# Powered knee orthosis

**Who needs it**
- People relearning to walk after a stroke, who cannot control one knee when they stand up, sit down, walk or take stairs.
- Rehabilitation clinics, which buy through specialist dealers and share one unit among patients.

**What it does**
- It is a powered knee brace. It helps to straighten the knee, holds back its bending while the wearer lowers herself, and lets the leg swing between steps.
- Help starts only when she puts weight on that foot.

**Targets**
- Wearers up to 100 kg, whose weight stays on their own leg.
- One unit for left or right leg.
- Travel from straight to at least 105°, with a positive stop at straight.
- At least 50 N m at 45° of bend and 30 N m anywhere in the travel, up to 90°/s, for seconds at a time.
- Swing through 60° at 250°/s without the drive holding the leg back.
- 200 N, pushed backward low on the shin, does no damage.
- The knee never locks when power is lost.
- At most 4.5 kg.
- At most 40 mm outside the skin on each side of the knee, so that it fits an armchair.
- Two hours on a charge; the battery is changed by hand.

**Fit**
- Reference leg: 115 mm across the knee, 155 mm across the upper thigh, 400 mm from knee to ankle, in an ordinary shoe.
- Adjustment of ±10 mm in lower-leg length and ±7° in the shin's sideways angle.

**Surroundings and service**
- Dry, indoor use. Fingers stay clear of moving parts, as IEC 60601-1 asks.
- Dealers replace everything worn against the leg with ordinary hand tools.

**Business**
- 100 a year. A premium product: function comes before cost, but small runs must pay for any tooling.
- We have a sewing room, an electronics bench, a general metalworking shop and plastics printing. Outside suppliers do moulding, casting, forging, gears, heat treatment and coatings.

The designer's answer:

## What the knee asks for

50 N m at 90°/s is 79 W. Swing asks for speed instead: 250°/s is 4.4 rad/s, at almost no torque. The 200 N low on the shin, 335 mm below the hinge, makes 67 N m. Body weight stays in the wearer's leg, so the brace needs no strut to the ground, only a soft foot pad with sensors.

## Where the drive goes

| Option | Sized at the limits | Result |
|---|---|---|
| A motor and reducer beside each knee | Two 125 mN m motors need 50 ÷ 0.25 = 200:1. Each motor is 36 mm long, which leaves 4 mm of the 40 for the reducer | Too wide |
| Actuator in front of the thigh, straight to the shin | On a point 119 mm ahead of the hinge, 120° takes 2 × 119 × sin 60° = 206 mm of stroke, and swing needs 519 mm/s | Too long and too slow |
| Actuator in front of the thigh, through a bell crank and two links | 61 mm of stroke | Chosen |

Only thin plates then lie beside the knee. The outermost screw heads are 91.8 mm from the centre and the reference knee's skin 57.5, so the brace stands out 34 mm.

## Two centres for one knee

A human knee rolls and slides as it bends, and one fixed pin would drag the cuffs along the leg. Each side therefore has two pins 30 mm apart, geared 1:1, which bend 60° each. Heels on the gear sectors meet at straight and form the stop.

## Lever and torque

The actuator's lever on the knee is the crank's turn per degree of knee, times its input arm:

| Bend | Lever | Torque at 1.8 kN |
|---|---|---|
| 0° | 0.35 × 68.7 = 24 mm | 43 N m |
| 45° | 0.476 × 70.7 = 33.6 mm | 60 N m |
| 120° | 0.333 × 58.3 = 19.4 mm | 35 N m |

Linkage friction comes off these.

Two outrunner motors turn one 12 × 3 ball screw through 64:16 toothed belts. Each gives 0.125 × 4 × 2π ÷ 0.003 × 0.86 = 900 N, and 1200 N at peak. At 60 mm/s the pair delivers 1800 × 0.06 = 108 W, and the knee turns at 60 ÷ 33.7 = 1.8 rad/s, or 102°/s. At full speed, 14,400 rpm gives 180 mm/s.

The screw's static rating is 8.9 kN against a 2.4 kN peak. It hangs from a double-row thrust bearing, so straightening the knee puts it in tension.

## Letting the leg swing

If the leg drove the screw back at 250°/s, it would spin the motors at about 11,800 rpm. A clutch would add parts in the full load path. Instead, the nut's carrier only bears on the slide that pulls the crank. When the nut runs ahead, the slide is free for 36 mm, about 65° from straight. At 180 mm/s the nut stays ahead of at least 300°/s, run-up not counted. The leg still moves the slide, its rods and the crank.

The price is that, within its 61 mm of stroke, the drive can push the knee into bending only to about 47°. Beyond that the wearer's leg does it.

## The load path at 2.4 kN

- **Rear pivot:** a spherical bearing in a milled beam between two 4 mm struts. A load pin there measures the pull.
- **Rods:** each ends in M5 threads, 1200 N ÷ 14.2 mm² = 85 MPa.
- **Cross shaft:** 20 mm outside, 10 mm bore; 1200 N × 60 mm ÷ 736 mm³ = 98 MPa.
- **Links:** just under 1 kN each; beside the bush seat 967 N ÷ (8 × 4 mm) = 30 MPa.
- **Front shin plate:** 8 mm, pocketed from behind. Below its lower clamp screw the 200 N make 43 N m and about 122 MPa.
- **Lower frame:** folded from 5 mm sheet, with round reliefs at the link ears. I estimate 115 MPa at 1.8 kN, still to be tested. At 2.4 kN that becomes 153 MPa, and 5052-H32 typically yields at about 190, so the stress at ears and folds has to be worked out first, and the sheet thickened if it comes out higher.

## Pieces at 100 a year

Carbon laminate would make lighter shells and frames, but our suppliers offer no lay-up and each shape would need a mould. Moulding tools for the housing would also have too few parts to pay for them.

| Pieces | Material | Process | What it asks of the shape |
|---|---|---|---|
| Housing, knee bridge, battery case, cuffs, guards | PA12 | Powder sintering | Posts, rails and wire combs grow in one piece; threads from M3 up are metal inserts |
| Struts, cheeks, links, shin plates | 7075-T6 | Laser cutting, pockets milled in the struts and front shin plate, then holes in a jig | Flat plates in layers |
| Lower frame | 5052-H32 | Laser cutting and four folds | 6.5 mm inside radius |
| Beam, actuator blocks, nut carrier, slide | 7075-T6 | Milling | Bearing seats in one set-up |
| Cross shaft, crank pins, rods | 7075-T6 | Turning, hard anodising | Plastic bushes run on them |
| Shaft bolts, hinge and link pins | 42CrMo4 | Turning | Hexagon sockets in the heads |
| Gear sectors | 16MnCr5 | Laser blank, milled teeth, case hardening | Bush seat ground afterwards |
| Wraps, straps | Fabric | Cut flat, sewn | Close behind the leg |
| Liners, pads | Foam | Cut or pressed | Held by hook tape, stitches or double-sided tape |

Motors, belts, pulleys, screw, bearings, load pin, cells, display and lacing dials are bought.

## Power and wiring

Four 18650 cells hold 4 × 3.6 × 2.2 = 32 Wh, or 16 W over two hours. The motors may average about 14 W of that. The 2 W left for the electronics shrink further, as the charger stops at 4.1 V a cell; their draw has to be worked out. Lowering the wearer at 1.8 kN and 60 mm/s returns at most 108 W. What the pack cannot take goes into a 2.2 ohm resistor on the left strut, which takes 16.8² ÷ 2.2 = 128 W.

All power wiring stays in the housing; the battery's and motors' wires are pressed into combs under the actuator. Only the foot sensor's lead crosses the knee. It runs over both hinge pins, where its length hardly changes.

## Assembly and service

The actuator is built and its belts tensioned on the bench. Once the control board is in the tray, the actuator follows with its beam, between the struts. Then come the leads, cover and chin, sectors and hinges, links, cheeks and bridge, shin plates and textiles, and last the battery and the foot sensor's plug.

Each wrap hangs on M5 screws through the bosses of a stiff cuff. Lifting the liner uncovers them. The foam pads at the hinges are to sit on thin double-sided tape and peel off; the model still has them glued. The battery slides out on two rails once a finger lifts its latch.

## Check against the brief

| Target | Verdict |
|---|---|
| 100 kg wearer, own weight | Met: no load path to the ground |
| Either leg | To be tested: linkage, cuffs and insoles are symmetrical; on a left leg the outer pads face the other thigh, and on a right leg the lacing dials do, so the room between the thighs has to be tried in walking |
| 105° and a stop | Met: 120°, stop at straight |
| 50 N m at 45°, 30 N m anywhere | To be tested: 60, and 35 at the worst end, before linkage friction |
| 90°/s under load | Met by calculation: 102°/s, for which the 15 A pack gives 13 A at most |
| Swing of 60° at 250°/s | To be tested: 65° free and 300°/s without run-up |
| 200 N on the shin | To be tested: the shin plate stands it by calculation, at about a quarter of the 480 MPa or so where 7075-T6 yields, but the lower frame's stress is only an estimate, and the stop at full bend is still missing |
| No locking without power | To be tested: the ball screw can run back |
| 4.5 kg | To be weighed: rated at 3.6 kg; a cautious estimate with aluminium frames is 4.1 |
| 40 mm beside the knee | Met: 34 mm |
| Two hours, battery by hand | Battery change met; run time to be tested |
| Reference leg | Met at the knee: 117 mm between pads; wraps to be tried on |
| Adjustment | Met: ±12 mm and ±8° |
| Help only with weight on the foot | To be tested: four sensors under heel and forefoot |
| Finger safety | Missed at the knee bridge, where a pinch point remains; elsewhere to be tested |
| Dealer service | Met for wraps, cuffs and liners, which come off with M5 screws and hook tape; open for the foam pads at the hinges until thin double-sided tape replaces the model's glue. Glue would hold them for good, and hook tape would take up half of their 4 mm |
| Tooling and cost | Not costed |

Weak spots, all still open:
- The knee bridge closes to a few millimetres from the cover at straight. Its wedge edge is meant to lift a finger out, but the gap remains a pinch point. The bridge's top edge must come down until 25 mm stay open at straight, the least gap in ISO 13854 for a finger, and its upper screws and the arch below as far, or only a narrow strip would join the cheeks. That is about 12° lower, and at 120° of bend the bridge overlaps the chin by only 10°, so the chin has to reach further down too, clear of the links' heads. The crank's stiffness and the room over the bent knee then have to be checked.
- There is no separate brake. Without power the knee gives way under the wearer. When power fails, the nut must return to the slide and stay with it until her foot bears weight, and the motors' windings must then be shorted, so that she sinks slowly, with no lock; the energy kept for this and her sinking speed have to be worked out and tested.
- Near straight, 67 N m needs 67 ÷ 0.024 = 2.8 kN, and at 120° it needs 67 ÷ 0.0194 = 3.5 kN. Both are more than the motors' peak, so the knee then yields. At 120° nothing in the brace keeps it from being pushed past its travel, so a stop has to be added there and sized for this load.

The model below has neither the lowered bridge, nor the stop at full bend, nor the braking without power, and I won't release it until all three are made and the braking is proved.

design.py (build123d, millimetres) builds the pieces and their assembly, and ends with product, the parts list, where each made piece names the folder of its shop programs. Its other words: bodies: what moves as one, the first standing still; joins: how the copies of a body hold; joints: a tree, each at 0 in the pose drawn; after: joints that move first; holds_by: the pair that keeps a setting, or hand, or load; lifted: off the floor for this move; stops: copies that meet at the end of a range; loops: pins that close a linkage; couples: gears, screws, belts and cables; springs: their two ends; cables: drawn only; order: each copy with the way it comes from, and how far; show: about six seconds of the product at work; stands: false if it is held, hung or bolted down; mounted: what a wall, door or bench holds; comes_out: pulls right out; planet: wheels on a carrier; yearly: how many are made in a year; spec: the ratings, loads, sizes and flows of such a product; turn: leaves its place by turning; drives: what moves each axis; tools: tool points with their payload; unit: two parts of one bought reducer or screw; tolerances: datums, sizes and fits that matter, by piece. Part 1 of 5:

FILE: design.py
"""Powered knee orthosis: a ball-screw actuator on the thigh works a bell crank, two links and two geared hinges."""

import functools
import math

from build123d import *


# Thigh places are x across, f forward and z up from the upper hinge pin, with the leg straight; side outlines are (f, z).
# Outline corners are (u, v, radius). Side -1 is the wearer's right, +1 her left.
SIDES = (-1, 1)

THIGH_LEAN, KNEE_BEND, KNEE_RANGE, ANKLE_BEND = 20, 90, 120, 20

# Linkage
HINGE_CENTRES = 30
REAR_PIVOT = (119, 300)
CRANK_PIVOT = (48, 56)
CRANK_IN_ARM, CRANK_IN_ANGLE = 71, 14
CRANK_OUT = (103, -17)
SHIN_RAKE = 5  # the shin plate leans in toward the ankle; shin places start at the lower hinge pin
LINK_FOOT = (33, -4)  # a shin place

# Layers of each side, from and to in x
INNER_PLATE_X, SECTOR_X, OUTER_PLATE_X = (65.4, 67.4), (68, 72), (72.6, 74.6)
LOWER_FRAME_X, STRUT_X, LINK_X, CHEEK_X, CHEEK_COVER_X = (72, 77), (72, 76), (78, 82), (84, 88), (88, 89)

# Fits
RUN, BOND, PRINT_GAP, LEAD_IN = 0.04, 0.03, 0.3, 0.4  # BOND: play for retaining compound
CLEAR = {2.5: 2.9, 3: 3.4, 4: 4.5, 5: 5.5}  # clearance holes
SINK = {3: 6.8, 4: 9, 5: 11.2}  # ISO 10642 countersinks
TAPPING_PILOT, BOARD_HOLE = 1.8, 2.4  # for 2.2 mm tapping screws

HOUSING_HALF, HOUSING_BOTTOM, HOUSING_BACK, HOUSING_EDGE_R = 80, 88, 56, 6
FACET_IN, FACET_RIGHT, FACET_LEFT = (30, 145), 128, 136  # (x, f) beside the spine, and f at each side
SHOULDER_OUT, SHOULDER_IN = (80, 272), (34, 302)
SPINE_HALF, SPINE_F, SPINE_BLEND_R = 35, 150, 3
NOSE_SLOPE_Z, NOSE_TAPER_Z, NOSE_TOP, NOSE_HALF, NOSE_F = 280, 290, 318, 24, 140
SEAM_F, COVER_WALL, FRAME_WALL, LIP_HIGH = 96, 2.5, 4, 3
SADDLE_R, SADDLE_F, FLOOR = 120, 86, 2.5
WAY_HALF, WAY_F = 33, (100, 132)  # the rods' opening in the bottom wall; the end block shuts it to a finger
COVER_POSTS, BEAM_POSTS, POST_D = [(-67, 185), (66, 102)], [(s * 33, 288) for s in SIDES], 8  # (x, z)
BEAM_POST_D, RIB_RISE, RIB_BLEND_R = 12, 18, 4  # the tray hangs from the beam by these posts and their ribs
CHIN_POSTS = [(s * 64, 81) for s in SIDES]
POST_SEAT, BEAM_POST_SEAT, POST_HOLE, POST_BORE = 4, 5, 3.6, 6.4  # ISO 273 coarse holes, as tray and cover shrink each on its own
KNEE_ARCH = (70, 55, 18)  # half width, crown and rise of the floor's lower edge
LABEL_RECESS = [(-17, 183, 2), (17, 183, 2), (17, 288, 2), (-17, 267, 2)]  # across the right facet, z
SIDE_VENTS, SHOULDER_VENT, VENT, VENT_PITCH = (104, range(219, 256, 6)), (-55, 112), (9, 2), 5  # (f, z) on the right side, (x, f) on the right shoulder
SHOULDER_RECESS = (14, 24)
FLOOR_VENTS, FLOOR_VENT = (-53, range(207, 244, 6)), (22, 3)  # (x, z) behind the motors
BLISTER_GAP, BLISTER_WALL = 2, 2  # the floor bulges round the rear motor
BLISTER_DROP, BELT_ROOM = 3, 1  # more room under its bell, which sinks as the actuator rocks forward, and outside its belt's pitch line
SOCKET_F, CHARGE_SOCKET_Z, FOOT_SOCKET_Z = 80, 248, 230
SENSOR_LEAD_HOLE = (52, 100)
TRAY_SCREWS, KNEE_SCREW, STRUT_SLOT_Z = [(76, 133), (84, 203)], (73, 52), 204

STRUT = [(-16, 14, 6), (36, 14, 20), (80, 45, 10), (85.5, 90, 40), (85.5, 183, 20), (125.5, 228, 30), (125.5, 270.5, 4), (111, 270.5, 4), (107, 247, 30), (45, 182, 60), (-16, 78, 20)]
STRUT_WINDOW = [(32, 78, 4), (75, 78, 5), (75, 124, 5)]
STRUT_POCKETS, STRUT_SKIN = [[(-1, 87), (29, 84), (69, 127), (69, 189), (55, 177)]], 1.2  # on the inner face
POCKET_R = 4.2
BEAM_F, BEAM_FOOT_X, BEAM_DOWEL_Z, BEAM_SCREW_Z, BEAM_DOWEL = (114, 124), 62, 265, 255.5, (5, 12)
BEAM = [(20, 14, 4), (25, 4, 8), (STRUT_X[0], -26.7, 1), (STRUT_X[0], -50, 1), (BEAM_FOOT_X, -50, 3), (BEAM_FOOT_X, -40, 6), (38, -23.5, 30), (14, -15, 20)]  # one half, from the rear pivot
CLIP_ON_STRUT, CLIP_ON_FRAME = (9.5, 54), (9.5, -50)  # screws of the foot lead's clips
RESISTOR_SCREW, RESISTOR, RESISTOR_HOLE, RESISTOR_LEGS = (111, 238), (15.8, 20.7, 4.8), 5.3, (10.2, 6)  # the brake resistor on the left strut: TO-247

# Chin and knee bridge: barrels about the crank pivot
CHIN_R, CHIN_SIDE_R, CHIN_FLAT, CHIN_END, CHIN_WALL = 100, 83, 32, -46, 2.5
CHIN_STRIP, CHIN_STRIP_GROOVES, CHIN_GROOVES = 13, (2, -4), range(12, -40, -5)
CHIN_BAND, CHIN_SCREW_X = 7, 47  # the band under the battery is smooth down to this angle; the screws are level with the crank pivot
CHIN_SHELF, TONGUE_IN, TONGUE_OUT, TONGUE_THICK, TONGUE_END = 3.5, 6.5, 4.5, 6.5, -3.5  # a tongue is wider inboard, where its screw leans
BRIDGE_GAP, BRIDGE_WALL, BRIDGE_TOP, BRIDGE_TURN, BRIDGE_LEG = 2.5, 4, 16, -15, 62
BRIDGE_LIP, BRIDGE_RAMP = 1.2, 6  # its top edge is a wedge over so many degrees, which lifts a finger off the chin
BRIDGE_RIM_R, BRIDGE_RIM, ARCH_HALF, ARCH_RISE = 93, 7, 67, 82
BRIDGE_SCREW_R, BRIDGE_SCREWS = 89.2, [(11, 0), (-14, 0), (BRIDGE_TURN, -50)]  # (angle, along the leg)
CHEEK_R, COVER_SCREW = 94, (62, -46)
COVER_EDGE = 0.3  # the cheek covers' rims are broken on both faces
CHEEK_WINDOWS = [[(68, 48, 5), (120, 61, 5), (107, -4, 5)], [(45, 42, 4), (93, -24, 5), (56, -39, 5)]]
CROSS_SHAFT_D, CROSS_END_D, CROSS_BORE, CROSS_JOURNAL = 20, 16, 10, 35
BOLT_D, BOLT_PITCH, BOLT_HEAD, BOLT_SEAT, BOLT_RELIEF, BOLT_THREAD, BOLT_KEY = 12, 1, (16, 0.3), 8, (10.5, 2), 10, (8, 6)  # a fitted bolt at each end of the shaft

# Pivots
PIVOT_D, PIVOT_BUSH_D, SPIGOT_D, SPIGOT_LONG, LINK_R = 12, 14, 8, 3.8, 11
CRANK_PIN_END, CRANK_COLLAR_D, CRANK_FLANGE, CRANK_PCD, MAGNET_SEAT = 69.6, 16, (30, 4), 21, (6.1, 1.5)
HINGE_PIN_D, HINGE_BUSH_D, HINGE_PLATE_R = 8, 10, 11
PIN_HEAD_D, PIN_HEAD, PIN_KEY, KEY_PLAY, KEY_WAY, LINK_PLAY = 15, 1.2, (5, 2.8), 0.08, 6.5, 0.3  # each head has a hexagon socket (across flats, depth)
MODULE, SECTOR_TEETH, PRESSURE_ANGLE, BACKLASH, ADDENDUM, DEDENDUM = 2.5, 12, 25, 0.15, 0.9, 1.25
UPPER_SECTOR_SCREWS, UPPER_SECTOR_DOWELS = [(13, 24), (13, 37)], [(-2, 25), (28, 25)]
LOWER_SECTOR_SCREW, LOWER_SECTOR_DOWELS, SECTOR_DOWEL = (12, -26), [(-3, -26), (27, -23)], (4, 8)
DOWEL_FLOAT = 0.3  # each sector's second dowel has this room either way along its slot
STOP_HEEL = (16, 21)  # the sectors meet here when the leg is straight
GUARD_R, GUARD_X, GUARD_WALL, GUARD_PAD = 28, 62.5, 1.5, 4
SHIELD, SHIELD_R, SHIELD_NOSE, HINGE_SCREW_FLANGE = 2, 12, (21, 8), 11.8  # the outer guard, which passes under the link; its nose (f, radius) lies over the stop
FOOT_LEAD_D, GUIDE_LONG, GUIDE_R, GUIDE_FLOOR = 3, 16, 3, 3  # the foot lead's guide on it, over the screws' heads
SENSOR_X, SENSOR_F, SENSOR_SCREW = 67, CRANK_PIVOT[0] - 3, 14

SHIN_F, FRAME_FLAT, FRAME_BEND_R, FRAME_BENDS = 72, 42, 6.5, (30, 60)
FRAME_CORNER_Z, FRAME_FRONT_Z, FRAME_BLEND_R, EAR_RELIEF_R = (-108, -30), (-130, -40), 20, 6
SHIN_PLATE, TILT_Z, TILT_ARM, TILT_RANGE, LENGTH_RANGE = 5, -85, 28, 8, 12
FRONT_THICK, FRONT_SKIN, FRONT_RIB, FRONT_RIM, FRONT_POCKET_Z = 8, 2, 7, 7, (-259, -50)  # pockets in its back
FRONT_PLATE, REAR_PLATE = ((-42, 30), (-275, 24)), ((-172, 27), (-350, 21))  # (z, half width) at each end
LENGTH_SCREWS, WRAP_SCREWS_Z, CLAMP_SLOT = (-190, -250), (-335, -300), 5.7

# Keypad, in the plane of the left facet
KEYPAD_AT, KEYPAD_SIZE, OVERLAY = (55, 186), (36, 144), 0.5
KEYS, KEY_D = [(u, v) for v in (55, 14, -44) for u in (-9.5, 9.5)], 8.6
HOME_KEY, HOME_SIZE = (0, 36), (11, 15)
DISPLAY_V, WINDOW, DISPLAY_SIZE = -15, 30, 34
SWITCH_V, SWITCH_SLOT, SWITCH_CAP, SWITCH_TRAVEL = -59, (12, 5.5), (8.6, 4.8), 2
SWITCH_BODY, SWITCH_LEVER = (8.6, 4.4, 4.5), (2, 1.5, 4)
SWITCH_PINS = [(-4.1, 1.5), (-2, 0.8), (0, 0.8), (2, 0.8), (4.1, 1.5)]  # place and hole of its pins and frame legs
SOUND_HOLE, LAMPS = (0, 65), [(-7.5, 64), (7.5, 64)]
BOARD, PANEL_DEPTH, PANEL_SIZE = 1.6, 8.4, (34, 140)
PANEL_SCREWS = [(u, v) for v in (66, 26, -56) for u in (-13, 13)]
TACT_HIGH, TACT_TRAVEL, KEY_PROUD = 4.3, 0.25, 0.5
CONTROL_AT, CONTROL_SIZE = (51.5, 91, 188), (40, 160)
CONTROL_SCREWS = [(u, v) for v in (-76, 0, 72) for u in (-16, 16)]
PLUG_U, RIBBON_PLUG, DISPLAY_PLUG, SENSOR_PLUG, BRAKE_PLUG = -13.5, (0, 36), (0, -23), (-7.5, -75.5), (4.5, -74)
TAIL_SLOT, TAIL_SLOT_V = (11, 3), -35  # the display's tail goes through the board to a socket on its back
RIBBON_LOOP_X, RIBBON_LOOP_F, RIBBON_LOOP_Z = 54, (105, 117), 150  # the ribbon's slack lies folded between the boards
PLUGS = {"battery": -64.5, "front motor": -48, "rear motor": -26, "front encoder": -9, "rear encoder": 9, "adapter": 21.4, "foot": 30.6, "load pin": 41.2, "ribbon": 57}

# The leads cross the floor under the actuator in combs: number of wires, their diameter, and each comb's (x, z, heading)
POWER_WIRE, SIGNAL_WIRE, WIRE_PITCH, COMB_LONG, COMB_GRIP = 2.4, 2, 3.5, 4, 0.75  # AWG 16; a comb's mouth is this share of its wire
RUNS = {
    "battery": (2, POWER_WIRE, [(-27, 162, -90), (-21, 136, -60), (6, 123.5, 0)]),
    "front motor": (3, POWER_WIRE, [(-19, 208, -90), (-17, 182, -85), (-13, 157, -70), (8, 140, -5)]),
    "rear motor": (3, POWER_WIRE, [(-14, 233, -25), (-5, 208, -90), (-3, 183, -80), (9, 164, -25)]),
    "front encoder": (1, SIGNAL_WIRE, [(6, 216, -75), (13, 188, -55)]),
    "rear encoder": (1, SIGNAL_WIRE, [(6, 233, -35), (16, 206, -60)]),
}

# Battery
PACK_X, PACK_Z, PACK_STEP = -34, (94, 178), (-11, 148)
PACK_BACK, PACK_SIDE, PACK_WALL, PACK_TONGUE_F = 86, -75.2, 1.6, 142.5
CELLS, CELL_Z, CELL_D, CELL_LONG = [(x, f) for x in (-63.9, -45.3) for f in (97, 115.6)], 102, 18.4, 65  # 18650
TAB, TAB_WIDE, PROTECTION_F = 0.2, 7, 114
PACK_PLUG, PLUG_SIZE, PLUG_NOSE, PLUG_BODY, PLUG_CUPS = (-54.6, 171.6), (10.2, 5.2), (8.8, 3.8, 6), 6, 3  # XT30
BAY_WALL, BAY_NOTCH = 1.2, (128, 109)  # the bay's walls keep fingers from the drive while the pack is out; the end block fills their notch (f, z)
RAIL_X, RAIL_F, RAIL_HIGH = (-69, -66), (SEAM_F, 124), 2  # the pack slides on a rail above and one below
LATCH_FROM, LATCH_TO, LATCH_Z, LATCH_THICK = (-73, 135.5), (-12.5, 154), (94.5, 136), 3
LATCH_PIN, LATCH_PIN_DEEP, LATCH_PIN_Z, LATCH_SWING = (3, 30), 6.2, 98.2, 7
LEG_U, LEG_WIDE, LEG_THICK, LUG_WIDE = -16, 14, 2.5, 7.7  # across the latch
CATCH_DEEP, CATCH_BARB, CATCH_HOOK, CATCH_RAMP = 27, 2, 15, 30
SPRING_DEEP, SPRING_D, SPRING_WIRE, SPRING_LONG, SPRING_FREE, SPRING_COILS = 15, 4, 0.5, 13, 19, 10
SCOOP_X, SCOOP_Z, SCOOP_F = (-68, -37), (124, 172), 126.6  # a finger gets under the latch here

# Actuator, placed from the rear pivot with z up its axis and y backward
CHASSIS_HALF, CHASSIS, CHASSIS_WIDE, BLOCK_SCREW_X, BLOCK_DOWEL_X, BLOCK_DOWEL = 16, 3, 28, 4.5, 10.5, (3, 8)
LOAD_PIN_D, BALL_JOINT, FLAG, FLAG_Z = 8, (19, 9, 12, 15.9), 1.5, -8.5  # spherical bearing 8, series K: outside, the rings' widths, ball
HEAD_Z, HEAD_SIZE, HEAD_SCREWS = (-23, -16), (24, 40), [(x, y) for x in (-8, 8) for y in (-15.5, 15.5)]
CLEVIS_TOP, CLEVIS_WIDE, CLEVIS_Y, NUT_ROOM = 8.5, 18, (6.05, 11), (16, 5)
BEARING_BLOCK_Z, BLOCK_SIZE, BLOCK_EAR = (-36, HEAD_Z[0]), (28, 40), 5
MOTOR_PLATE_Z, END_BLOCK_Z, PLATE_POSTS, PLATE_EAR_R = (-59, -53), (-203, -195), [(24, -11), (19, 19), (-25, 7)], 5
SPACER_D, SPACER_SPIGOT = 8, (6, 4)
SCREW_D, SCREW_LEAD, THREAD_Z, JOURNAL_END = 12, 3, (END_BLOCK_Z[1], -52), -18.5
NUT_D, NUT_LONG, NUT_FLANGE, NUT_PCD, NUT_ANGLES = 20, 28, (37, 24, 5), 29, (30, 150, 210, 330)
SLIDE_HALF, SLIDE_THICK, CARRIER_THICK, FREE_SWING = 15, 8, 10, 36  # the slide lifts this far off the nut: 65 degrees from a straight knee
ROD_X, ROD_D, ROD_NECK_D, ROD_LONG, ROD_BUSH_LONG = 24, 10, 8, 130, 8
EYE_TOP, EYE_R, EYE_WIDE, EYE_BORE, EYE_STUD, GRIP_RING = 22, 14.5, 15, 23, 18, (25.5, 1.75)
THRUST_BEARING, SCREW_BEARING, BEARING_FLOAT = (8, 22, 11), (6, 13, 5), 1.5  # 30/8, and a 686 that slides in its seat
MOTOR_D, MOTOR_LONG, MOTOR_BASE, STATOR, MOTOR_SHAFT, MOTOR_PILOT, MOTOR_SCREWS = 27.8, 36, 8, (22, 22), (4, 22), 10, 19  # outrunner 2217
BELT_PITCH, BELT_WIDE, MOTOR_TEETH, SCREW_TEETH, BELT_TEETH, BELT_TAKE_UP = 2, 6, 16, 64, (90, 100), 1
MOTOR_WAYS, BELT_Z, PULLEY_FACE, PULLEY_HUB, PULLEY_WIDE = (179, 148), (-40.5, -48), 9, 6, 15  # from the screw to each motor
DRIVE_KEY, KEY_Z, KEY_SUNK = (2, 10), -44, 1.2  # DIN 6885

# Textiles lie on cones (radius at z = 0, half angle); turns count from the front toward the wearer's left.
# Wraps and straps have rows (turn, lower edge, upper edge); pads have three rows (z, from turn, to turn).
WRAP, WEBBING, STAY, PAD = 3, 1.5, 2, 13
CUFF, HUNG_CUFF, LINER, LINER_LAP, CUFF_SINK = 2, 5, 3, 3, 0.5  # stiff cuffs inside the wraps; those that hang from the middle are thick
FRONT_BOSS_D, SIDE_BOSS_D, BOSS_FLARE = 12, 13, 1.5
THIGH_CONE, THIGH_CONE_F = (63, 5.5), -8
THIGH_WRAP = [(-179.5, 135, 282), (-80, 42, 304), (0, 80, 318), (80, 42, 304), (179.5, 135, 282)]
THIGH_STUDS = [(-22, 262), (22, 262), (-90, 73), (90, 73)]  # (turn, z)
TOP_CUFF = [(-40, 246, 278), (-22, 240, 284), (22, 240, 284), (40, 246, 278)]
KNEE_CUFF = [(-101, 61, 85), (-80, 58, 94), (0, 85, 130), (80, 58, 94), (101, 61, 85)]
THIGH_STRAP = [(40, 258, 283), (210, 254, 279)]
THIGH_PADS = {
    "top": [(240, -122, -82), (266, -132, -58), (293, -112, -54)],
    "rear": [(168, -144, -106), (204, -142, -82), (240, -112, -66)],
    "front": [(138, -92, -68), (176, -91, -56), (214, -72, -52)],
    "knee": [(86, -140, -110), (112, -130, -90), (138, -102, -78)],
}
DIALS, DIAL_D = [(85, 225), (85, 168)], 34
LACE_R, LACE_LIFT, GUIDE_TURN = 7, 2, 158
GUIDES = [(turn, z + k * LACE_R) for _, z in DIALS for turn, k in ((-GUIDE_TURN, 2), (GUIDE_TURN, 0), (-GUIDE_TURN, -2))]
CALF_CONE, CALF_CONE_F = (64.2, -1.8), -10
CALF_WRAP = [(-179.5, -186, -122), (-90, -186, -44), (0, -186, -30), (90, -186, -44), (179.5, -186, -122)]
CALF_STUD_Z = -62
CALF_CUFF = [(-101, -74, -51), (-80, -82, -48), (0, -80, -35), (80, -82, -48), (101, -74, -51)]
CALF_BAND = [(100, -172, -128), (218, -172, -128)]
CALF_PAD = [(-178, -126, -78), (-140, -138, -72), (-101, -126, -86)]
ANKLE_CONE, ANKLE_Z = (39, 8), -400
ANKLE_WRAP = [(-179.5, 8, 185), (-90, 0, 190), (0, 20, 195), (90, 0, 190), (179.5, 8, 185)]
ANKLE_CUFF = [(-45, 49, 105), (-20, 44, 110), (20, 44, 110), (45, 49, 105)]
SUSPENSION = [(-95, 158, 186), (0, 48, 74), (95, 158, 186)]
STRAP_TURN, STRAP_WIDE, STRAP_Z = 52, 25, (58, 90)
CALF_STRAP = [(98, 150, 175), (262, 150, 175)]
BUCKLE, BUCKLE_BAR, BUCKLE_TURN = (16, STRAP_WIDE + 6, 3), 3, -132
STAY_ROWS = [(-17, 18, 180), (0, 14, 184), (17, 18, 180)]
STIRRUP_WIDE, STIRRUP_TOP, STIRRUP_R, SOLE_Z = 38, 20, 8, -58
INSOLE = [(-28, 60, 26), (-31, -40, 200), (-44, -118, 70), (-24, -165, 22), (24, -165, 22), (44, -118, 70), (31, -40, 200), (28, 60, 26)]  # (x, y)
INSOLE_PLY, FOIL, SENSORS = 2, 0.5, [(-13, 36), (13, 36), (-22, -110), (22, -110)]
TAIL_X, TAIL_Y, TAIL_PLUG, TAIL_PLUG_Z = 28, (22, 29), (10, 14, 4), 4  # the foil's flat tail leaves the shoe for a plug on the stirrup


def sin(angle):
    return math.sin(math.radians(angle))


def cos(angle):
    return math.cos(math.radians(angle))


def tan(angle):
    return math.tan(math.radians(angle))


def heading(a, b):
    return math.degrees(math.atan2(b[1] - a[1], b[0] - a[0]))


def polar(radius, angle, about=(0, 0), along=0):
    """A point at radius and angle, moved along the tangent there."""
    return about[0] + radius * cos(angle) - along * sin(angle), about[1] + radius * sin(angle) + along * cos(angle)


def swung(point, angle, about=(0, 0)):
    """A point of a side outline, turned the way the knee bends."""
    return polar(math.dist(point, about), heading(about, point) - angle, about)


def span(layer):
    return layer[1] - layer[0]


def middle(layer):
    return (layer[0] + layer[1]) / 2


def link_foot(bend):
    return swung(LINK_FOOT, bend + SHIN_RAKE)[0] + lower_pin(bend)[0], swung(LINK_FOOT, bend + SHIN_RAKE)[1] + lower_pin(bend)[1]


def lower_pin(bend):
    return swung((0, -HINGE_CENTRES), bend / 2)


def crank_turn(bend):
    arm, reach = math.dist(CRANK_PIVOT, CRANK_OUT), math.dist(CRANK_PIVOT, link_foot(bend))
    opening = math.degrees(math.acos((arm**2 + reach**2 - LINK_LONG**2) / (2 * arm * reach)))
    return heading(CRANK_PIVOT, CRANK_OUT) - heading(CRANK_PIVOT, link_foot(bend)) - opening


def actuator_long(bend):
    return math.dist(REAR_PIVOT, swung(CRANK_IN, crank_turn(bend), CRANK_PIVOT))


def actuator_place(bend):
    return Pos(spot(0, *REAR_PIVOT)) * Rot(X=-90 - heading(REAR_PIVOT, swung(CRANK_IN, crank_turn(bend), CRANK_PIVOT)))


def pitch_r(teeth):
    return teeth * BELT_PITCH / (2 * math.pi)


def belt_centres(belt_teeth, big, small):
    free = (belt_teeth - (big + small) / 2) * BELT_PITCH
    return (free + math.sqrt(free**2 - 8 * (pitch_r(big) - pitch_r(small)) ** 2)) / 4


CRANK_IN = polar(CRANK_IN_ARM, CRANK_IN_ANGLE, CRANK_PIVOT)
LINK_LONG = math.dist(CRANK_OUT, link_foot(0))
BRIDGE_HOLES = [polar(BRIDGE_SCREW_R, angle, CRANK_PIVOT, along) for angle, along in BRIDGE_SCREWS]
CRANK_HOLES = [polar(CRANK_PCD / 2, 120 * k) for k in range(3)]
BELT_CENTRES = [belt_centres(teeth, SCREW_TEETH, MOTOR_TEETH) for teeth in BELT_TEETH]
MOTORS = [polar(reach, turn) for reach, turn in zip(BELT_CENTRES, MOTOR_WAYS)]
MOTOR_HOLES = [polar(reach, turn, along=s * MOTOR_SCREWS / 2) for reach, turn in zip(BELT_CENTRES, MOTOR_WAYS) for s in SIDES]
FRONT_SCREWS, FRONT_DOWELS = ([(s * x, middle(z)) for z in (MOTOR_PLATE_Z, END_BLOCK_Z) for s in SIDES] for x in (BLOCK_SCREW_X, BLOCK_DOWEL_X))
BEAM_SCREW, BEAM_PIN = (REAR_PIVOT[0], BEAM_SCREW_Z), (REAR_PIVOT[0], BEAM_DOWEL_Z)
NUT_HOLES = [polar(NUT_PCD / 2, angle) for angle in NUT_ANGLES]
RODS = [(s * ROD_X, 0) for s in SIDES]
SENSOR_HOLES = [(SENSOR_F, CRANK_PIVOT[1] + s * SENSOR_SCREW) for s in SIDES]
STRUT_STUD, CALF_STUD = (THIGH_CONE_F, THIGH_STUDS[-1][1]), (CALF_CONE_F, CALF_STUD_Z)
TILT_SCREWS = [(0, TILT_Z + s * TILT_ARM) for s in SIDES]
LOW, FLIP = (Align.CENTER, Align.CENTER, Align.MIN), Rot(X=180)


def spot(x, f, z):
    return Vector(x, -f, z)


def side(x):
    """The plane of side outlines; its normal points to the wearer's right."""
    return Plane((x, 0, 0), x_dir=(0, -1, 0), z_dir=(-1, 0, 0))


def front(f):
    """The plane of (x, z) outlines; its normal points forward."""
    return Plane((0, -f, 0), x_dir=(1, 0, 0), z_dir=(0, -1, 0))


def facing(a, b, x, z):
    """The upright plane through the (x, f) points a and b, with its origin at x and z, and its normal forward."""
    slope = heading(a, b)
    return Plane(spot(x, a[1] + (x - a[0]) * tan(slope), z), x_dir=(cos(slope), -sin(slope), 0), z_dir=(-sin(slope), -cos(slope), 0))


def across(x, point, way):
    """A place on a side outline, with its z along x."""
    return Plane(spot(x, *point), x_dir=(0, -1, 0), z_dir=(way, 0, 0)).location


KEYPAD = facing(FACET_IN, (HOUSING_HALF, FACET_LEFT), *KEYPAD_AT)
RIGHT_FACET = facing((-HOUSING_HALF, FACET_RIGHT), (-FACET_IN[0], FACET_IN[1]), -KEYPAD_AT[0], 0)
SHOULDER_SLOPE = heading((-SHOULDER_OUT[0], SHOULDER_OUT[1]), (-SHOULDER_IN[0], SHOULDER_IN[1]))
SHOULDER = Plane(spot(*SHOULDER_VENT, SHOULDER_OUT[1] + (SHOULDER_OUT[0] + SHOULDER_VENT[0]) * tan(SHOULDER_SLOPE)), x_dir=(0, -1, 0), z_dir=(-sin(SHOULDER_SLOPE), 0, cos(SHOULDER_SLOPE)))
CHIN_SCREWS = [facing((s * CHIN_FLAT, CRANK_PIVOT[0] + CHIN_R), (s * HOUSING_HALF, CRANK_PIVOT[0] + CHIN_SIDE_R), s * CHIN_SCREW_X, CRANK_PIVOT[1]).location * Rot(X=180 * (s < 0)) for s in SIDES]
LATCH_FACE = facing(LATCH_FROM, LATCH_TO, middle((LATCH_FROM[0], LATCH_TO[0])), middle(LATCH_Z))
LATCH_SIDE = Plane(LATCH_FACE.from_local_coords((LEG_U, -middle(LATCH_Z), 0)), x_dir=-LATCH_FACE.z_dir, z_dir=LATCH_FACE.x_dir)  # outlines (depth, z) through the latch's leg
CONTROL = Plane(spot(*CONTROL_AT), x_dir=(1, 0, 0), z_dir=(0, -1, 0))


def outline(corners):
    """A face through corners, each rounded by its radius."""
    if sum(a[0] * b[1] - b[0] * a[1] for a, b in zip(corners, corners[1:] + corners[:1])) < 0:
        corners = corners[::-1]
    turns = []
    for before, here, after in zip(corners[-1:] + corners, corners, corners[1:] + corners[:1]):
        at, radius = Vector(here[:2]), here[2] if len(here) > 2 else 0
        back, on = (Vector(before[:2]) - at).normalized(), (Vector(after[:2]) - at).normalized()
        half = back.get_angle(on) / 2
        turns.append((at + back * radius / tan(half), at + (back + on).normalized() * (radius / sin(half) - radius), at + on * radius / tan(half)) if radius else (at,))
    edges = []
    for turn, following in zip(turns, turns[1:] + turns[:1]):
        if len(turn) == 3:
            edges.append(Edge.make_three_point_arc(*turn))
        if (following[0] - turn[-1]).length > 1e-6:
            edges.append(Edge.make_line(turn[-1], following[0]))
    return Face(Wire(edges))


def oblong(us, vs, radius=0):
    return outline([(us[0], vs[0], radius), (us[1], vs[0], radius), (us[1], vs[1], radius), (us[0], vs[1], radius)])


def girdle(circles):
    """The face inside a band drawn anticlockwise round circles (centre, radius); one of negative radius presses it in."""
    pairs = list(zip(circles, circles[1:] + circles[:1]))
    normals = [heading(a, b) - 90 + math.degrees(math.asin((r - q) / math.dist(a, b))) for (a, r), (b, q) in pairs]
    edges = []
    for ((at, r), (following, q)), before, after in zip(pairs, normals[-1:] + normals, normals):
        turn = (after - before) % 360 - 360 * (r < 0)
        edges += [Edge.make_three_point_arc(*(polar(r, before + turn * k / 2, at) for k in range(3))), Edge.make_line(polar(r, after, at), polar(q, after, following))]
    return Face(Wire(edges))


def centred(size, radius=0):
    return oblong((-size[0] / 2, size[0] / 2), (-size[1] / 2, size[1] / 2), radius)


def pocket_outline(corners):
    return outline([(*corner, POCKET_R) for corner in corners])


def block(xs, fs, zs):
    return Solid.make_box(span(xs), span(fs), span(zs), Plane(spot(xs[0], fs[1], zs[0])))


def turned(profile):
    """The solid of revolution of an (r, z) profile about Z."""
    return Solid.revolve(Plane.XZ * outline(profile), 360, Axis.Z)


def bore(d, depth, point=False):
    """A hole's room, going down from z = 0; with point it ends in a drill's cone."""
    return turned([(0, 0), (d / 2, 0), (d / 2, -depth), (0, -depth - point * d / 2 / tan(59))])


def tapped(d, depth):
    """A blind thread's room: the tap drill goes three pitches further."""
    core = d - PITCH[d]
    return turned([(0, 0), (d / 2, 0), (d / 2, -depth), (core / 2, -depth), (core / 2, -depth - 3 * PITCH[d]), (0, -depth - 3 * PITCH[d] - core / 2 / tan(59))])


def sunk(d, depth):
    """A countersunk clearance hole's room."""
    return turned([(0, 0), (SINK[d] / 2, 0), (CLEAR[d] / 2, (CLEAR[d] - SINK[d]) / 2), (CLEAR[d] / 2, -depth), (0, -depth)])


def seat(d, depth):
    """A bearing or bush seat's room, with its lead-in."""
    return turned([(0, 0), (d / 2 + LEAD_IN, 0), (d / 2, -LEAD_IN), (d / 2, -depth), (0, -depth)])


def key_socket(flats, depth):
    """A hexagon key's room."""
    with BuildPart() as socket:
        with BuildSketch():
            RegularPolygon((flats + KEY_PLAY) / 2, 6, major_radius=False)
        extrude(amount=-depth)
    return socket.part


PITCH = {2.5: 0.45, 3: 0.5, 4: 0.7, 5: 0.8}


# ---------------------------------------------------------------- housing


def hull(faces, inset):
    """The convex body behind the faces (point, outward normal), with round edges, less inset all over."""
    body = block((-200, 200), (-100, 300), (0, 400))
    for point, normal in faces:
        normal = spot(*normal).normalized()
        body = body.split(Plane(spot(*point) - normal * HOUSING_EDGE_R, z_dir=normal), keep=Keep.BOTTOM)
    return body.offset_3d(None, HOUSING_EDGE_R - inset, kind=Kind.ARC)


@functools.cache
def housing(inset=0):
    """The whole skin of cover and thigh frame: two facets with shoulders, and a raised spine that runs up into the nose."""
    nose = (0, NOSE_TOP - NOSE_SLOPE_Z, SPINE_F - NOSE_F)
    wings = [((0, HOUSING_BACK, 0), (0, -1, 0)), ((0, 0, HOUSING_BOTTOM), (0, 0, -1)), ((0, FACET_IN[1], 0), (0, 1, 0)), ((0, 0, SHOULDER_IN[1] + 4), (0, 0, 1))]
    spine = [((0, HOUSING_BACK + 10, 0), (0, -1, 0)), ((0, 0, HOUSING_BOTTOM), (0, 0, -1)), ((0, SPINE_F, 0), (0, 1, 0)), ((0, 0, NOSE_TOP), (0, 0, 1)), ((0, SPINE_F, NOSE_SLOPE_Z), nose)]
    wings.append(((0, FACET_IN[1], NOSE_SLOPE_Z), nose))
    for s, edge in zip(SIDES, (FACET_RIGHT, FACET_LEFT)):
        wings.append(((s * HOUSING_HALF, 0, 0), (s, 0, 0)))
        wings.append(((s * HOUSING_HALF, edge, 0), (s * (FACET_IN[1] - edge), HOUSING_HALF - FACET_IN[0], 0)))
        wings.append(((s * SHOULDER_OUT[0], 0, SHOULDER_OUT[1]), (s * (SHOULDER_IN[1] - SHOULDER_OUT[1]), 0, SHOULDER_OUT[0] - SHOULDER_IN[0])))
        spine.append(((s * SPINE_HALF, 0, 0), (s, 0, 0)))
        spine.append(((s * SPINE_HALF, 0, NOSE_TAPER_Z), (s * (NOSE_TOP - NOSE_TAPER_Z), 0, SPINE_HALF - NOSE_HALF)))
    return hull(wings, inset).fuse(hull(spine, inset)).solid()


def spine_blend(s, edge):
    """The outline (x, y) that fills the corner between the spine's round edge and the facet on one side."""
    slope = heading(FACET_IN, (HOUSING_HALF, edge))
    axis = (SPINE_HALF - HOUSING_EDGE_R, SPINE_F - HOUSING_EDGE_R)
    deep = (FACET_IN[1] - axis[1]) * cos(slope) - (FACET_IN[0] - axis[0]) * sin(slope)
    along = math.sqrt((SPINE_BLEND_R + HOUSING_EDGE_R) ** 2 - (SPINE_BLEND_R + deep) ** 2)
    centre, below = (polar(along, slope, axis, lift) for lift in (deep + SPINE_BLEND_R, deep - 1))
    with BuildSketch() as blend:
        add(outline([(s * x, -f) for x, f in (axis, below, centre)]))
        with Locations((s * centre[0], -centre[1])):
            Circle(SPINE_BLEND_R, mode=Mode.SUBTRACT)
    return blend.sketch


def saddle(more=0):
    """The room that the thigh takes behind the housing's floor."""
    return Solid.make_cylinder(SADDLE_R + more, 400, Plane(spot(0, SADDLE_F - SADDLE_R, -20)))


def pack_outline(inset):
    x, low, high = -HOUSING_HALF - 5, PACK_Z[0] + inset, PACK_Z[1] - inset
    return outline([(x, low), (PACK_STEP[0] - inset, low, 2), (PACK_STEP[0] - inset, PACK_STEP[1] - inset, 2), (PACK_X - inset, PACK_STEP[1] - inset, 1), (PACK_X - inset, high, 2), (x, high)])


def hook(z, play=0):
    """A point (depth, z) on the face of the battery's catch. It leans square to the latch's pin, so that a pull doesn't lift the barb."""
    return CATCH_DEEP + play + (z - PACK_Z[0]) * tan(CATCH_HOOK), z


def keypad_openings():
    with BuildSketch() as openings:
        with Locations(KEYS):
            Circle(KEY_D / 2 + PRINT_GAP)
        with Locations(HOME_KEY):
            SlotOverall(HOME_SIZE[1] + 2 * PRINT_GAP, HOME_SIZE[0] + 2 * PRINT_GAP, rotation=90)
        with Locations((0, SWITCH_V)):
            RectangleRounded(*SWITCH_SLOT, 2)
        with Locations(SOUND_HOLE, *LAMPS):
            Circle(1.5)
    return openings.sketch


COVER_INSERTS = [front(f).location * Pos(*post) * FLIP for f, posts in ((BEAM_F[1], BEAM_POSTS), (SEAM_F, COVER_POSTS)) for post in posts]
TRAY_POSTS = [(post, BEAM_F[0], BEAM_POST_SEAT) for post in BEAM_POSTS] + [(post, SEAM_F, POST_SEAT) for post in COVER_POSTS + CHIN_POSTS]  # with its top, and the wall under its screw's head


def make_cover():
    with BuildPart() as cover:
        add(housing())
        for s, edge in zip(SIDES, (FACET_RIGHT, FACET_LEFT)):
            extrude(Pos(Z=PACK_Z[0]) * spine_blend(s, edge), amount=NOSE_SLOPE_Z - 1 - PACK_Z[0], dir=(0, 0, 1))
        add(housing(COVER_WALL), mode=Mode.SUBTRACT)
        with BuildPart() as inside:  # posts, board bosses, and the battery's catch, rails and bay
            with BuildSketch(front(SEAM_F)):
                with Locations(COVER_POSTS):
                    Circle(POST_D / 2)
            extrude(amount=SPINE_F - SEAM_F)
            with BuildSketch(front(BEAM_F[1])):
                with Locations(BEAM_POSTS):
                    Circle(POST_D / 2)
            extrude(amount=SPINE_F - BEAM_F[1])
            with BuildSketch(KEYPAD.offset(-PANEL_DEPTH)):
                with Locations(PANEL_SCREWS):
                    Circle(2.75)
            extrude(amount=PANEL_DEPTH)
            extrude(LATCH_SIDE * outline([(0, HOUSING_BOTTOM), hook(HOUSING_BOTTOM), hook(PACK_Z[0]), (0, PACK_Z[0])]), amount=LEG_WIDE / 2 + 1, both=True)
            add([block(RAIL_X, (RAIL_F[0], SPINE_F), zs) for zs in ((HOUSING_BOTTOM, PACK_Z[0]), (PACK_Z[1], COVER_POSTS[0][1]))])
            add(block((-HOUSING_HALF, PACK_X + BAY_WALL), (SEAM_F, SPINE_F), (PACK_Z[1], PACK_Z[1] + BAY_WALL)))
            add([block((PACK_X, PACK_X + BAY_WALL), (f, PACK_TONGUE_F - PRINT_GAP), (z, PACK_Z[1])) for f, z in ((SEAM_F, BAY_NOTCH[1]), (BAY_NOTCH[0], PACK_Z[0]))])
            add(block((PACK_X, PACK_STEP[0] + BAY_WALL), (PACK_TONGUE_F - PRINT_GAP - BAY_WALL, SPINE_F), (HOUSING_BOTTOM, PACK_STEP[1] + BAY_WALL)))
            add(housing(1), mode=Mode.INTERSECT)
        with BuildPart():  # two tongues take the chin's screws
            add([block(sorted((s * (CHIN_SCREW_X - TONGUE_IN), s * (CHIN_SCREW_X + TONGUE_OUT))), (0, SPINE_F), (0, HOUSING_BOTTOM + COVER_WALL)) for s in SIDES])
            add(barrel(barrel_section(-CHIN_WALL - TONGUE_THICK, -CHIN_WALL, HOUSING_HALF), 30, TONGUE_END), mode=Mode.INTERSECT)
        add([place * Pos(Z=-CHIN_WALL + 1) * bore(4, TONGUE_THICK + 2) for place in CHIN_SCREWS], mode=Mode.SUBTRACT)
        add(block((-100, 100), (0, SEAM_F), (0, 400)), mode=Mode.SUBTRACT)
        add(block((-WAY_HALF, WAY_HALF), (0, WAY_F[1]), (0, PACK_Z[0])), mode=Mode.SUBTRACT)
        extrude(front(PACK_TONGUE_F - PRINT_GAP) * pack_outline(0), amount=SPINE_F, mode=Mode.SUBTRACT)
        extrude(front(0) * oblong((-HOUSING_HALF - 5, PACK_X), PACK_Z), amount=PACK_TONGUE_F, mode=Mode.SUBTRACT)
        for z, way in zip(PACK_Z, (1, -1)):
            rail = outline([(RAIL_F[0], z - way), (RAIL_F[1], z - way), (RAIL_F[1], z + way * 0.5), (RAIL_F[1] - 3, z + way * RAIL_HIGH), (RAIL_F[0], z + way * RAIL_HIGH)])
            extrude(side(RAIL_X[1]) * rail, amount=span(RAIL_X))
        with BuildSketch(KEYPAD):
            RectangleRounded(KEYPAD_SIZE[0] + 2 * PRINT_GAP, KEYPAD_SIZE[1] + 2 * PRINT_GAP, 4 + PRINT_GAP)
        extrude(amount=OVERLAY, both=True, mode=Mode.SUBTRACT)
        with BuildSketch(KEYPAD):
            add(keypad_openings())
            with Locations((0, DISPLAY_V)):
                RectangleRounded(WINDOW + 0.4, WINDOW + 0.4, 2.2)
        extrude(amount=-COVER_WALL - 1, mode=Mode.SUBTRACT)
        extrude(RIGHT_FACET * outline(LABEL_RECESS), amount=0.5, both=True, mode=Mode.SUBTRACT)
        extrude(SHOULDER * centred(SHOULDER_RECESS, 5), amount=1, both=True, mode=Mode.SUBTRACT)
        with BuildSketch(SHOULDER):  # the motors' air goes in at the side and out here
            with GridLocations(0, VENT_PITCH, 1, 4):
                SlotOverall(*VENT)
        extrude(amount=-COVER_WALL - 0.5, mode=Mode.SUBTRACT)
        with BuildSketch(side(-HOUSING_HALF)):
            with Locations([(SIDE_VENTS[0], z) for z in SIDE_VENTS[1]]):
                SlotOverall(*VENT)
        extrude(amount=-COVER_WALL - 0.5, mode=Mode.SUBTRACT)
        add([KEYPAD.location * Pos(u, v, -PANEL_DEPTH) * Rot(X=180) * bore(TAPPING_PILOT, 6.2) for u, v in PANEL_SCREWS], mode=Mode.SUBTRACT)
        add([place * bore(4, 7) for place in COVER_INSERTS], mode=Mode.SUBTRACT)
    return cover.part


def thigh_stud(turn, z):
    return Pos(0, -THIGH_CONE_F) * cone_place(THIGH_CONE, turn, z)


def on_floor(x, z, turn):
    """A place on the tray's floor, with its x along a run of wires."""
    slope = math.degrees(math.asin(x / (SADDLE_R + FLOOR)))
    at = spot(x, SADDLE_F - SADDLE_R + (SADDLE_R + FLOOR) * cos(slope), z)
    return Plane(at, x_dir=spot(cos(slope), -sin(slope), 0), z_dir=spot(sin(slope), cos(slope), 0)).location * Rot(Z=turn)


def lanes(count, pitch=WIRE_PITCH):
    return [(k - (count - 1) / 2) * pitch for k in range(count)]


def wire_comb(count, d):
    """Each wire is pressed through a narrow mouth into an eye of its own."""
    with BuildPart() as comb:
        with BuildSketch(Plane.YZ):
            wide = (count - 1) * WIRE_PITCH + d + 2.4
            add(oblong((-wide / 2, wide / 2), (-1, d + 0.7), 0.5))
            with Locations([(y, d / 2 + 0.2) for y in lanes(count)]):
                Circle(d / 2 + 0.1, mode=Mode.SUBTRACT)
                Rectangle(COMB_GRIP * d, d, align=(Align.CENTER, Align.MIN), mode=Mode.SUBTRACT)
        extrude(amount=COMB_LONG / 2, both=True)
    return comb.part


def motor_room(more=0):
    """Round the rear motor, its end of the motor plate and its belt, over all of the actuator's rocking."""
    gap = BLISTER_GAP + more
    with BuildPart() as room:
        add(Pos(*MOTORS[1], MOTOR_PLATE_Z[1] + gap) * bore(MOTOR_D + 2 * gap, span(MOTOR_PLATE_Z) + MOTOR_LONG + BLISTER_DROP + 2 * gap))
        with BuildSketch(Plane.XY.offset(BELT_Z[1])):
            add(girdle([(at, pitch_r(teeth) + BELT_ROOM + gap) for at, teeth in ((MOTORS[1], MOTOR_TEETH), ((0, 0), SCREW_TEETH))]))
        extrude(amount=PULLEY_FACE / 2 + gap, both=True)
    return actuator_place(KNEE_RANGE) * room.part

def make_thigh_frame():
    """The tray between the struts, which holds boards, battery and covers."""
    with BuildPart() as frame:
        add(housing())
        add(block((-100, 100), (SEAM_F - 0.2, 200), (0, 400)), mode=Mode.SUBTRACT)
        with BuildPart():  # lip inside the cover
            add(housing(COVER_WALL + PRINT_GAP))
            add(block((-100, 100), (SEAM_F - 1, SEAM_F + LIP_HIGH), (0, 400)), mode=Mode.INTERSECT)
            add(block((-100, 0), (SEAM_F - 0.2, 200), (0, COVER_POSTS[0][1] + POST_D)), mode=Mode.SUBTRACT)
            with BuildSketch(front(SEAM_F - 0.2)):
                with Locations(COVER_POSTS):
                    Circle(POST_D / 2 + 0.5)
            extrude(amount=5, mode=Mode.SUBTRACT)
        with BuildPart(mode=Mode.SUBTRACT):  # the tray's room
            add(housing(FRAME_WALL))
            add(saddle(FLOOR), mode=Mode.SUBTRACT)
        add(block((PRINT_GAP - WAY_HALF, WAY_HALF - PRINT_GAP), (SEAM_F - 1, WAY_F[0]), (HOUSING_BOTTOM, HOUSING_BOTTOM + FRAME_WALL)))
        with BuildPart():  # the floor runs on toward the knee
            add(saddle(FLOOR))
            add(block((-STRUT_X[0] - 1, STRUT_X[0] + 1), (0, 200), (KNEE_ARCH[1] - KNEE_ARCH[2], HOUSING_BOTTOM + HOUSING_EDGE_R)), mode=Mode.INTERSECT)
            with BuildSketch(front(0)):
                with Locations((0, KNEE_ARCH[1] - KNEE_ARCH[2] - 5)):
                    Ellipse(KNEE_ARCH[0], KNEE_ARCH[2] + 5)
            extrude(amount=200, mode=Mode.SUBTRACT)
        add([front(top).location * Pos(*post) * bore(POST_D + 0.8, top - HOUSING_BACK - 4) for post, top, _ in TRAY_POSTS])
        with BuildSketch(CONTROL):
            with Locations(CONTROL_SCREWS):
                Circle(3)
        extrude(amount=-30)
        with BuildSketch(front(PACK_BACK - 0.3)):  # holder of the battery plug
            with Locations(PACK_PLUG):
                RectangleRounded(PLUG_SIZE[0] + 5, PLUG_SIZE[1] + 5, 2)
        extrude(amount=-22)
        for x, z in ((PACK_X, HOUSING_BOTTOM + 1), (PACK_PLUG[0] + PLUG_SIZE[0], PACK_Z[1])):  # the tray's half of the bay's walls
            add(block((x, PACK_X + BAY_WALL), (HOUSING_BACK, SEAM_F - 0.2), (z, PACK_Z[1] + BAY_WALL)))
        for x, z in BEAM_POSTS:  # a rib takes the wrap's pull from each stud to the beam; past the board it climbs the post
            rib_f, stud_z = CONTROL_AT[1] - 1.5, THIGH_STUDS[0][1]
            rib = outline([(HOUSING_BACK, stud_z), (rib_f, stud_z), (rib_f, z - RIB_RISE, RIB_BLEND_R), (rib_f + RIB_RISE, z), (HOUSING_BACK, z)])
            extrude(side(x) * rib, amount=POST_D / 2, both=True)
            add(front(BEAM_F[0]).location * Pos(x, z) * bore(BEAM_POST_D, BEAM_F[0] - HOUSING_BACK))
        for s in SIDES:  # web, slot and boss for a strut
            inner = STRUT_X[0] - PRINT_GAP
            add(block(sorted((s * (inner - 3), s * inner)), (HOUSING_BACK + 4, KNEE_SCREW[0] + 6), (KNEE_SCREW[1] - 6, HOUSING_BOTTOM + FRAME_WALL)))
            add(block(sorted((s * inner, s * STRUT_X[1])), (0, 200), (0, STRUT_SLOT_Z)), mode=Mode.SUBTRACT)
            add(across(s * STRUT_X[0], KNEE_SCREW, s) * bore(10, 9))
            add(across(s * STRUT_X[0], KNEE_SCREW, s) * bore(5, 7.5), mode=Mode.SUBTRACT)
            add([across(s * HOUSING_HALF, hole, s) * sunk(4, FRAME_WALL) for hole in TRAY_SCREWS], mode=Mode.SUBTRACT)
        add(saddle(), mode=Mode.SUBTRACT)
        with BuildPart():
            add(motor_room(BLISTER_WALL))
            add(saddle(FLOOR / 2), mode=Mode.INTERSECT)
        add(motor_room(), mode=Mode.SUBTRACT)
        for count, d, combs in RUNS.values():
            add([on_floor(*at) * wire_comb(count, d) for at in combs])
        for turn, z in THIGH_STUDS[:2]:
            with Locations(thigh_stud(turn, z)):
                Cylinder(FRONT_BOSS_D / 2 + 0.5, 9.5, align=LOW)
            add(thigh_stud(turn, z) * FLIP * bore(6, 7.5), mode=Mode.SUBTRACT)
        for post, top, wall in TRAY_POSTS:
            add([front(f).location * Pos(*post) * bore(d, 40) for f, d in ((top, POST_HOLE), (top - wall, POST_BORE))], mode=Mode.SUBTRACT)
        add([CONTROL.location * Pos(*hole) * bore(TAPPING_PILOT, 6.5) for hole in CONTROL_SCREWS], mode=Mode.SUBTRACT)
        with BuildSketch(front(PACK_BACK)):
            with Locations(PACK_PLUG):
                Rectangle(PLUG_SIZE[0] + 0.2, PLUG_SIZE[1] + 0.2)
        extrude(amount=-PLUG_BODY, mode=Mode.SUBTRACT)
        add(block((PACK_PLUG[0] - 4.2, PACK_PLUG[0] + 4.2), (PACK_BACK - PLUG_BODY - PLUG_CUPS - 0.5, PACK_BACK - PLUG_BODY), (PACK_PLUG[1] - 1.6, PACK_PLUG[1] + 6)), mode=Mode.SUBTRACT)  # way of its cups and wires
        add([across(HOUSING_HALF, (SOCKET_F, z), 1) * bore(8.3, FRAME_WALL) for z in (CHARGE_SOCKET_Z, FOOT_SOCKET_Z)], mode=Mode.SUBTRACT)
        with BuildSketch(front(SADDLE_F)):
            with Locations([(FLOOR_VENTS[0], z) for z in FLOOR_VENTS[1]]):
                SlotOverall(*FLOOR_VENT)
        extrude(amount=HOUSING_BACK - SADDLE_F, mode=Mode.SUBTRACT)
        add(front(SADDLE_F).location * Pos(*SENSOR_LEAD_HOLE) * bore(8, 30), mode=Mode.SUBTRACT)
    return frame.part


def outer_face(s, layer):
    """The face of a side plate that looks away from the leg."""
    return Pos(Z=span(layer)) if s < 0 else Rot(X=180)


def on_outer_face(s, layer, point):
    return Pos(*point) * outer_face(s, layer)


def strut_outline():
    return Face(outline(STRUT).outer_wire(), [outline(STRUT_WINDOW).outer_wire()])


def strut_threads(s):
    """(place, size); the left strut also holds the angle sensor, the foot lead and the brake resistor."""
    return [(at, 4) for at in TRAY_SCREWS] + [(STRUT_STUD, 5)] + (s > 0) * [(CLIP_ON_STRUT, 4), (RESISTOR_SCREW, 3), *((at, 2.5) for at in SENSOR_HOLES)]


STRUT_SCREWS = UPPER_SECTOR_SCREWS + [BEAM_SCREW, KNEE_SCREW]
STRUT_SEATS = [(CRANK_PIVOT, PIVOT_BUSH_D), (BEAM_PIN, BEAM_DOWEL[0]), *((at, SECTOR_DOWEL[0]) for at in UPPER_SECTOR_DOWELS)]


def make_strut(s):
    """Carries the clevis beam, the crank's pivot and the upper hinge sector; dowels take the shear of both joints."""
    thick = span(STRUT_X)
    with BuildPart() as strut:
        extrude(strut_outline(), amount=thick)
        for corners in STRUT_POCKETS:
            extrude(Pos(Z=s * STRUT_SKIN) * pocket_outline(corners), amount=thick, mode=Mode.SUBTRACT)
        add([on_outer_face(s, STRUT_X, at) * seat(d, thick) for at, d in STRUT_SEATS], mode=Mode.SUBTRACT)
        add([on_outer_face(s, STRUT_X, at) * sunk(4, thick) for at in STRUT_SCREWS], mode=Mode.SUBTRACT)
        add([on_outer_face(s, STRUT_X, at) * bore(d, thick) for at, d in strut_threads(s)], mode=Mode.SUBTRACT)
    return strut.part


def make_right_strut():
    return make_strut(-1)


def make_left_strut():
    return make_strut(1)


BEAM_PLANE = front(BEAM_F[0]).location * Pos(0, REAR_PIVOT[1])
BEAM_POST_HOLES = [(x, z - REAR_PIVOT[1]) for x, z in BEAM_POSTS]
BEAM_SCREW_HOLES, BEAM_DOWEL_HOLES = ([BEAM_PLANE.inverse() * across(s * STRUT_X[0], at, s) for s in SIDES] for at in (BEAM_SCREW, BEAM_PIN))
BEAM_DOWEL_DEEP = BEAM_DOWEL[1] - span(STRUT_X) + 1


def beam_outline():
    return outline(BEAM + [(-x, *rest) for x, *rest in BEAM[::-1]])


def make_clevis_beam():
    """An arch over the belts, in the plane of the actuator's pull; the actuator hangs from a spherical bearing in its crown."""
    thick = span(BEAM_F)
    with BuildPart() as beam:
        extrude(beam_outline(), amount=thick)
        with Locations(BEAM_POST_HOLES):
            Hole(CLEAR[3] / 2)
        add(Pos(Z=thick) * seat(BALL_JOINT[0] + BOND, thick), mode=Mode.SUBTRACT)
        add([hole * bore(4, STRUT_X[0] - BEAM_FOOT_X + 1) for hole in BEAM_SCREW_HOLES], mode=Mode.SUBTRACT)
        add([hole * bore(BEAM_DOWEL[0], BEAM_DOWEL_DEEP, point=True) for hole in BEAM_DOWEL_HOLES], mode=Mode.SUBTRACT)
    return beam.part


def barrel_section(inner, outer, half):
    """A crowned section (x, radius) of chin or bridge, between two heights above the chin's face."""
    fall = (half - CHIN_FLAT) * (CHIN_R - CHIN_SIDE_R) / (HOUSING_HALF - CHIN_FLAT)
    crown = lambda r: [(-half, r - fall), (-CHIN_FLAT, r, r - CHIN_R + 40), (CHIN_FLAT, r, r - CHIN_R + 40), (half, r - fall)]
    return outline(crown(CHIN_R + outer) + crown(CHIN_R + inner)[::-1])


def radial(angle):
    """The plane of barrel sections at that angle about the crank pivot; its normal points down the barrel."""
    return Plane(spot(0, *CRANK_PIVOT), x_dir=(1, 0, 0), z_dir=spot(0, sin(angle), -cos(angle)))


def barrel(section, start, end):
    return Solid.revolve(radial(start) * section, start - end, Axis(spot(0, *CRANK_PIVOT), (1, 0, 0)))


def make_chin():
    top = HOUSING_BOTTOM - 0.5
    with BuildPart() as chin:
        add(barrel(barrel_section(-CHIN_WALL, 0, HOUSING_HALF), 30, CHIN_END))
        with BuildPart():  # shelves back to the thigh frame
            for s in SIDES:
                xs = sorted((s * (CHIN_SCREW_X + TONGUE_OUT + 2), s * (STRUT_X[0] - 1)))
                add(block(xs, (SEAM_F, SPINE_F), (top - CHIN_SHELF, top)))
                add(block(xs, (SEAM_F, SEAM_F + 9), (CHIN_POSTS[0][1] - 5, top)))
            add(barrel(barrel_section(-39, -1, HOUSING_HALF), 50, 0).fuse(block((-80, 80), (SEAM_F, 120), (70, 90))), mode=Mode.INTERSECT)
        with BuildPart(mode=Mode.SUBTRACT):  # grooves between the ribs
            add([barrel(barrel_section(-1.2, 2, HOUSING_HALF + 1), angle, angle - 1.4) for angle in CHIN_GROOVES])
            add(barrel(oblong((-100, 0), (50, 150)), 30, CHIN_BAND + 1), mode=Mode.SUBTRACT)
            add([place * Pos(Z=5) * bore(8, 10) for place in CHIN_SCREWS], mode=Mode.SUBTRACT)
        add([place * Pos(Z=1) * bore(CLEAR[3], CHIN_WALL + 2) for place in CHIN_SCREWS], mode=Mode.SUBTRACT)
        add(barrel(oblong((-CHIN_STRIP, CHIN_STRIP), (CHIN_R - 2, CHIN_R + 1.5)), 30, CHIN_END))
        add([barrel(oblong((-CHIN_STRIP - 1, CHIN_STRIP + 1), (CHIN_R + 0.2, CHIN_R + 2)), angle, angle - 0.7) for angle in CHIN_STRIP_GROOVES], mode=Mode.SUBTRACT)
        add(block((-100, 100), (0, 200), (top, 200)), mode=Mode.SUBTRACT)
        add([front(SEAM_F).location * Pos(*post) * Rot(X=180) * bore(4, 7) for post in CHIN_POSTS], mode=Mode.SUBTRACT)
    return chin.part


def make_bridge():
    half = CHEEK_X[0]
    with BuildSketch() as section:
        add(barrel_section(BRIDGE_GAP, BRIDGE_GAP + BRIDGE_WALL, half))
        for s in SIDES:
            add(outline([(s * half, CHIN_SIDE_R + 3), (s * half, BRIDGE_RIM_R), (s * (half - BRIDGE_RIM - 7), BRIDGE_RIM_R), (s * (half - BRIDGE_RIM - 7), BRIDGE_RIM_R - 2)]))
    leg = radial(BRIDGE_TURN)
    with BuildPart() as bridge:
        add(barrel(section.face(), BRIDGE_TOP, BRIDGE_TURN))
        extrude(leg * section.face(), amount=BRIDGE_LEG, dir=leg.z_dir)
        with BuildSketch(Plane(leg.origin + leg.z_dir * (BRIDGE_LEG + 12), x_dir=(1, 0, 0), z_dir=leg.y_dir)):
            Ellipse(ARCH_HALF, ARCH_RISE + 12)
        extrude(amount=150, mode=Mode.SUBTRACT)
        wedge = ((BRIDGE_TOP + 0.1, BRIDGE_LIP), (BRIDGE_TOP - BRIDGE_RAMP, BRIDGE_WALL + 0.4))
        loft([radial(angle) * barrel_section(BRIDGE_GAP + thick, 12, half - 2 * BRIDGE_RIM - 1) for angle, thick in wedge], ruled=True, mode=Mode.SUBTRACT)
        add([across(s * half, hole, s) * bore(4, 6.5) for s in SIDES for hole in BRIDGE_HOLES], mode=Mode.SUBTRACT)
    return bridge.part


# ---------------------------------------------------------------- keypad and boards


def overlay_outline():
    with BuildSketch() as film:
        RectangleRounded(*KEYPAD_SIZE, 4)
        add(keypad_openings(), mode=Mode.SUBTRACT)
        with Locations((0, DISPLAY_V)):
            RectangleRounded(WINDOW - 2, WINDOW - 2, 1.5, mode=Mode.SUBTRACT)
    return film.face()


def make_overlay():
    with BuildPart() as overlay:
        extrude(overlay_outline(), amount=OVERLAY)
    return overlay.part


def make_window():
    with BuildPart() as window:
        with BuildSketch():
            RectangleRounded(WINDOW, WINDOW, 2)
        extrude(amount=COVER_WALL - OVERLAY)
    return window.part


def make_key(size=(KEY_D, KEY_D)):
    """A key cap; its flange lies between the switch and the cover."""
    with BuildPart() as key:
        for more, high in ((0, PANEL_DEPTH - TACT_HIGH + KEY_PROUD), (2.4, 1)):
            with BuildSketch():
                if size[0] == size[1]:
                    Circle((size[0] + more) / 2)
                else:
                    SlotOverall(size[1] + more, size[0] + more, rotation=90)
            extrude(amount=high)
        fillet(key.edges().group_by(Axis.Z)[-1], KEY_PROUD)
    return key.part


def make_home_key():
    return make_key(HOME_SIZE)
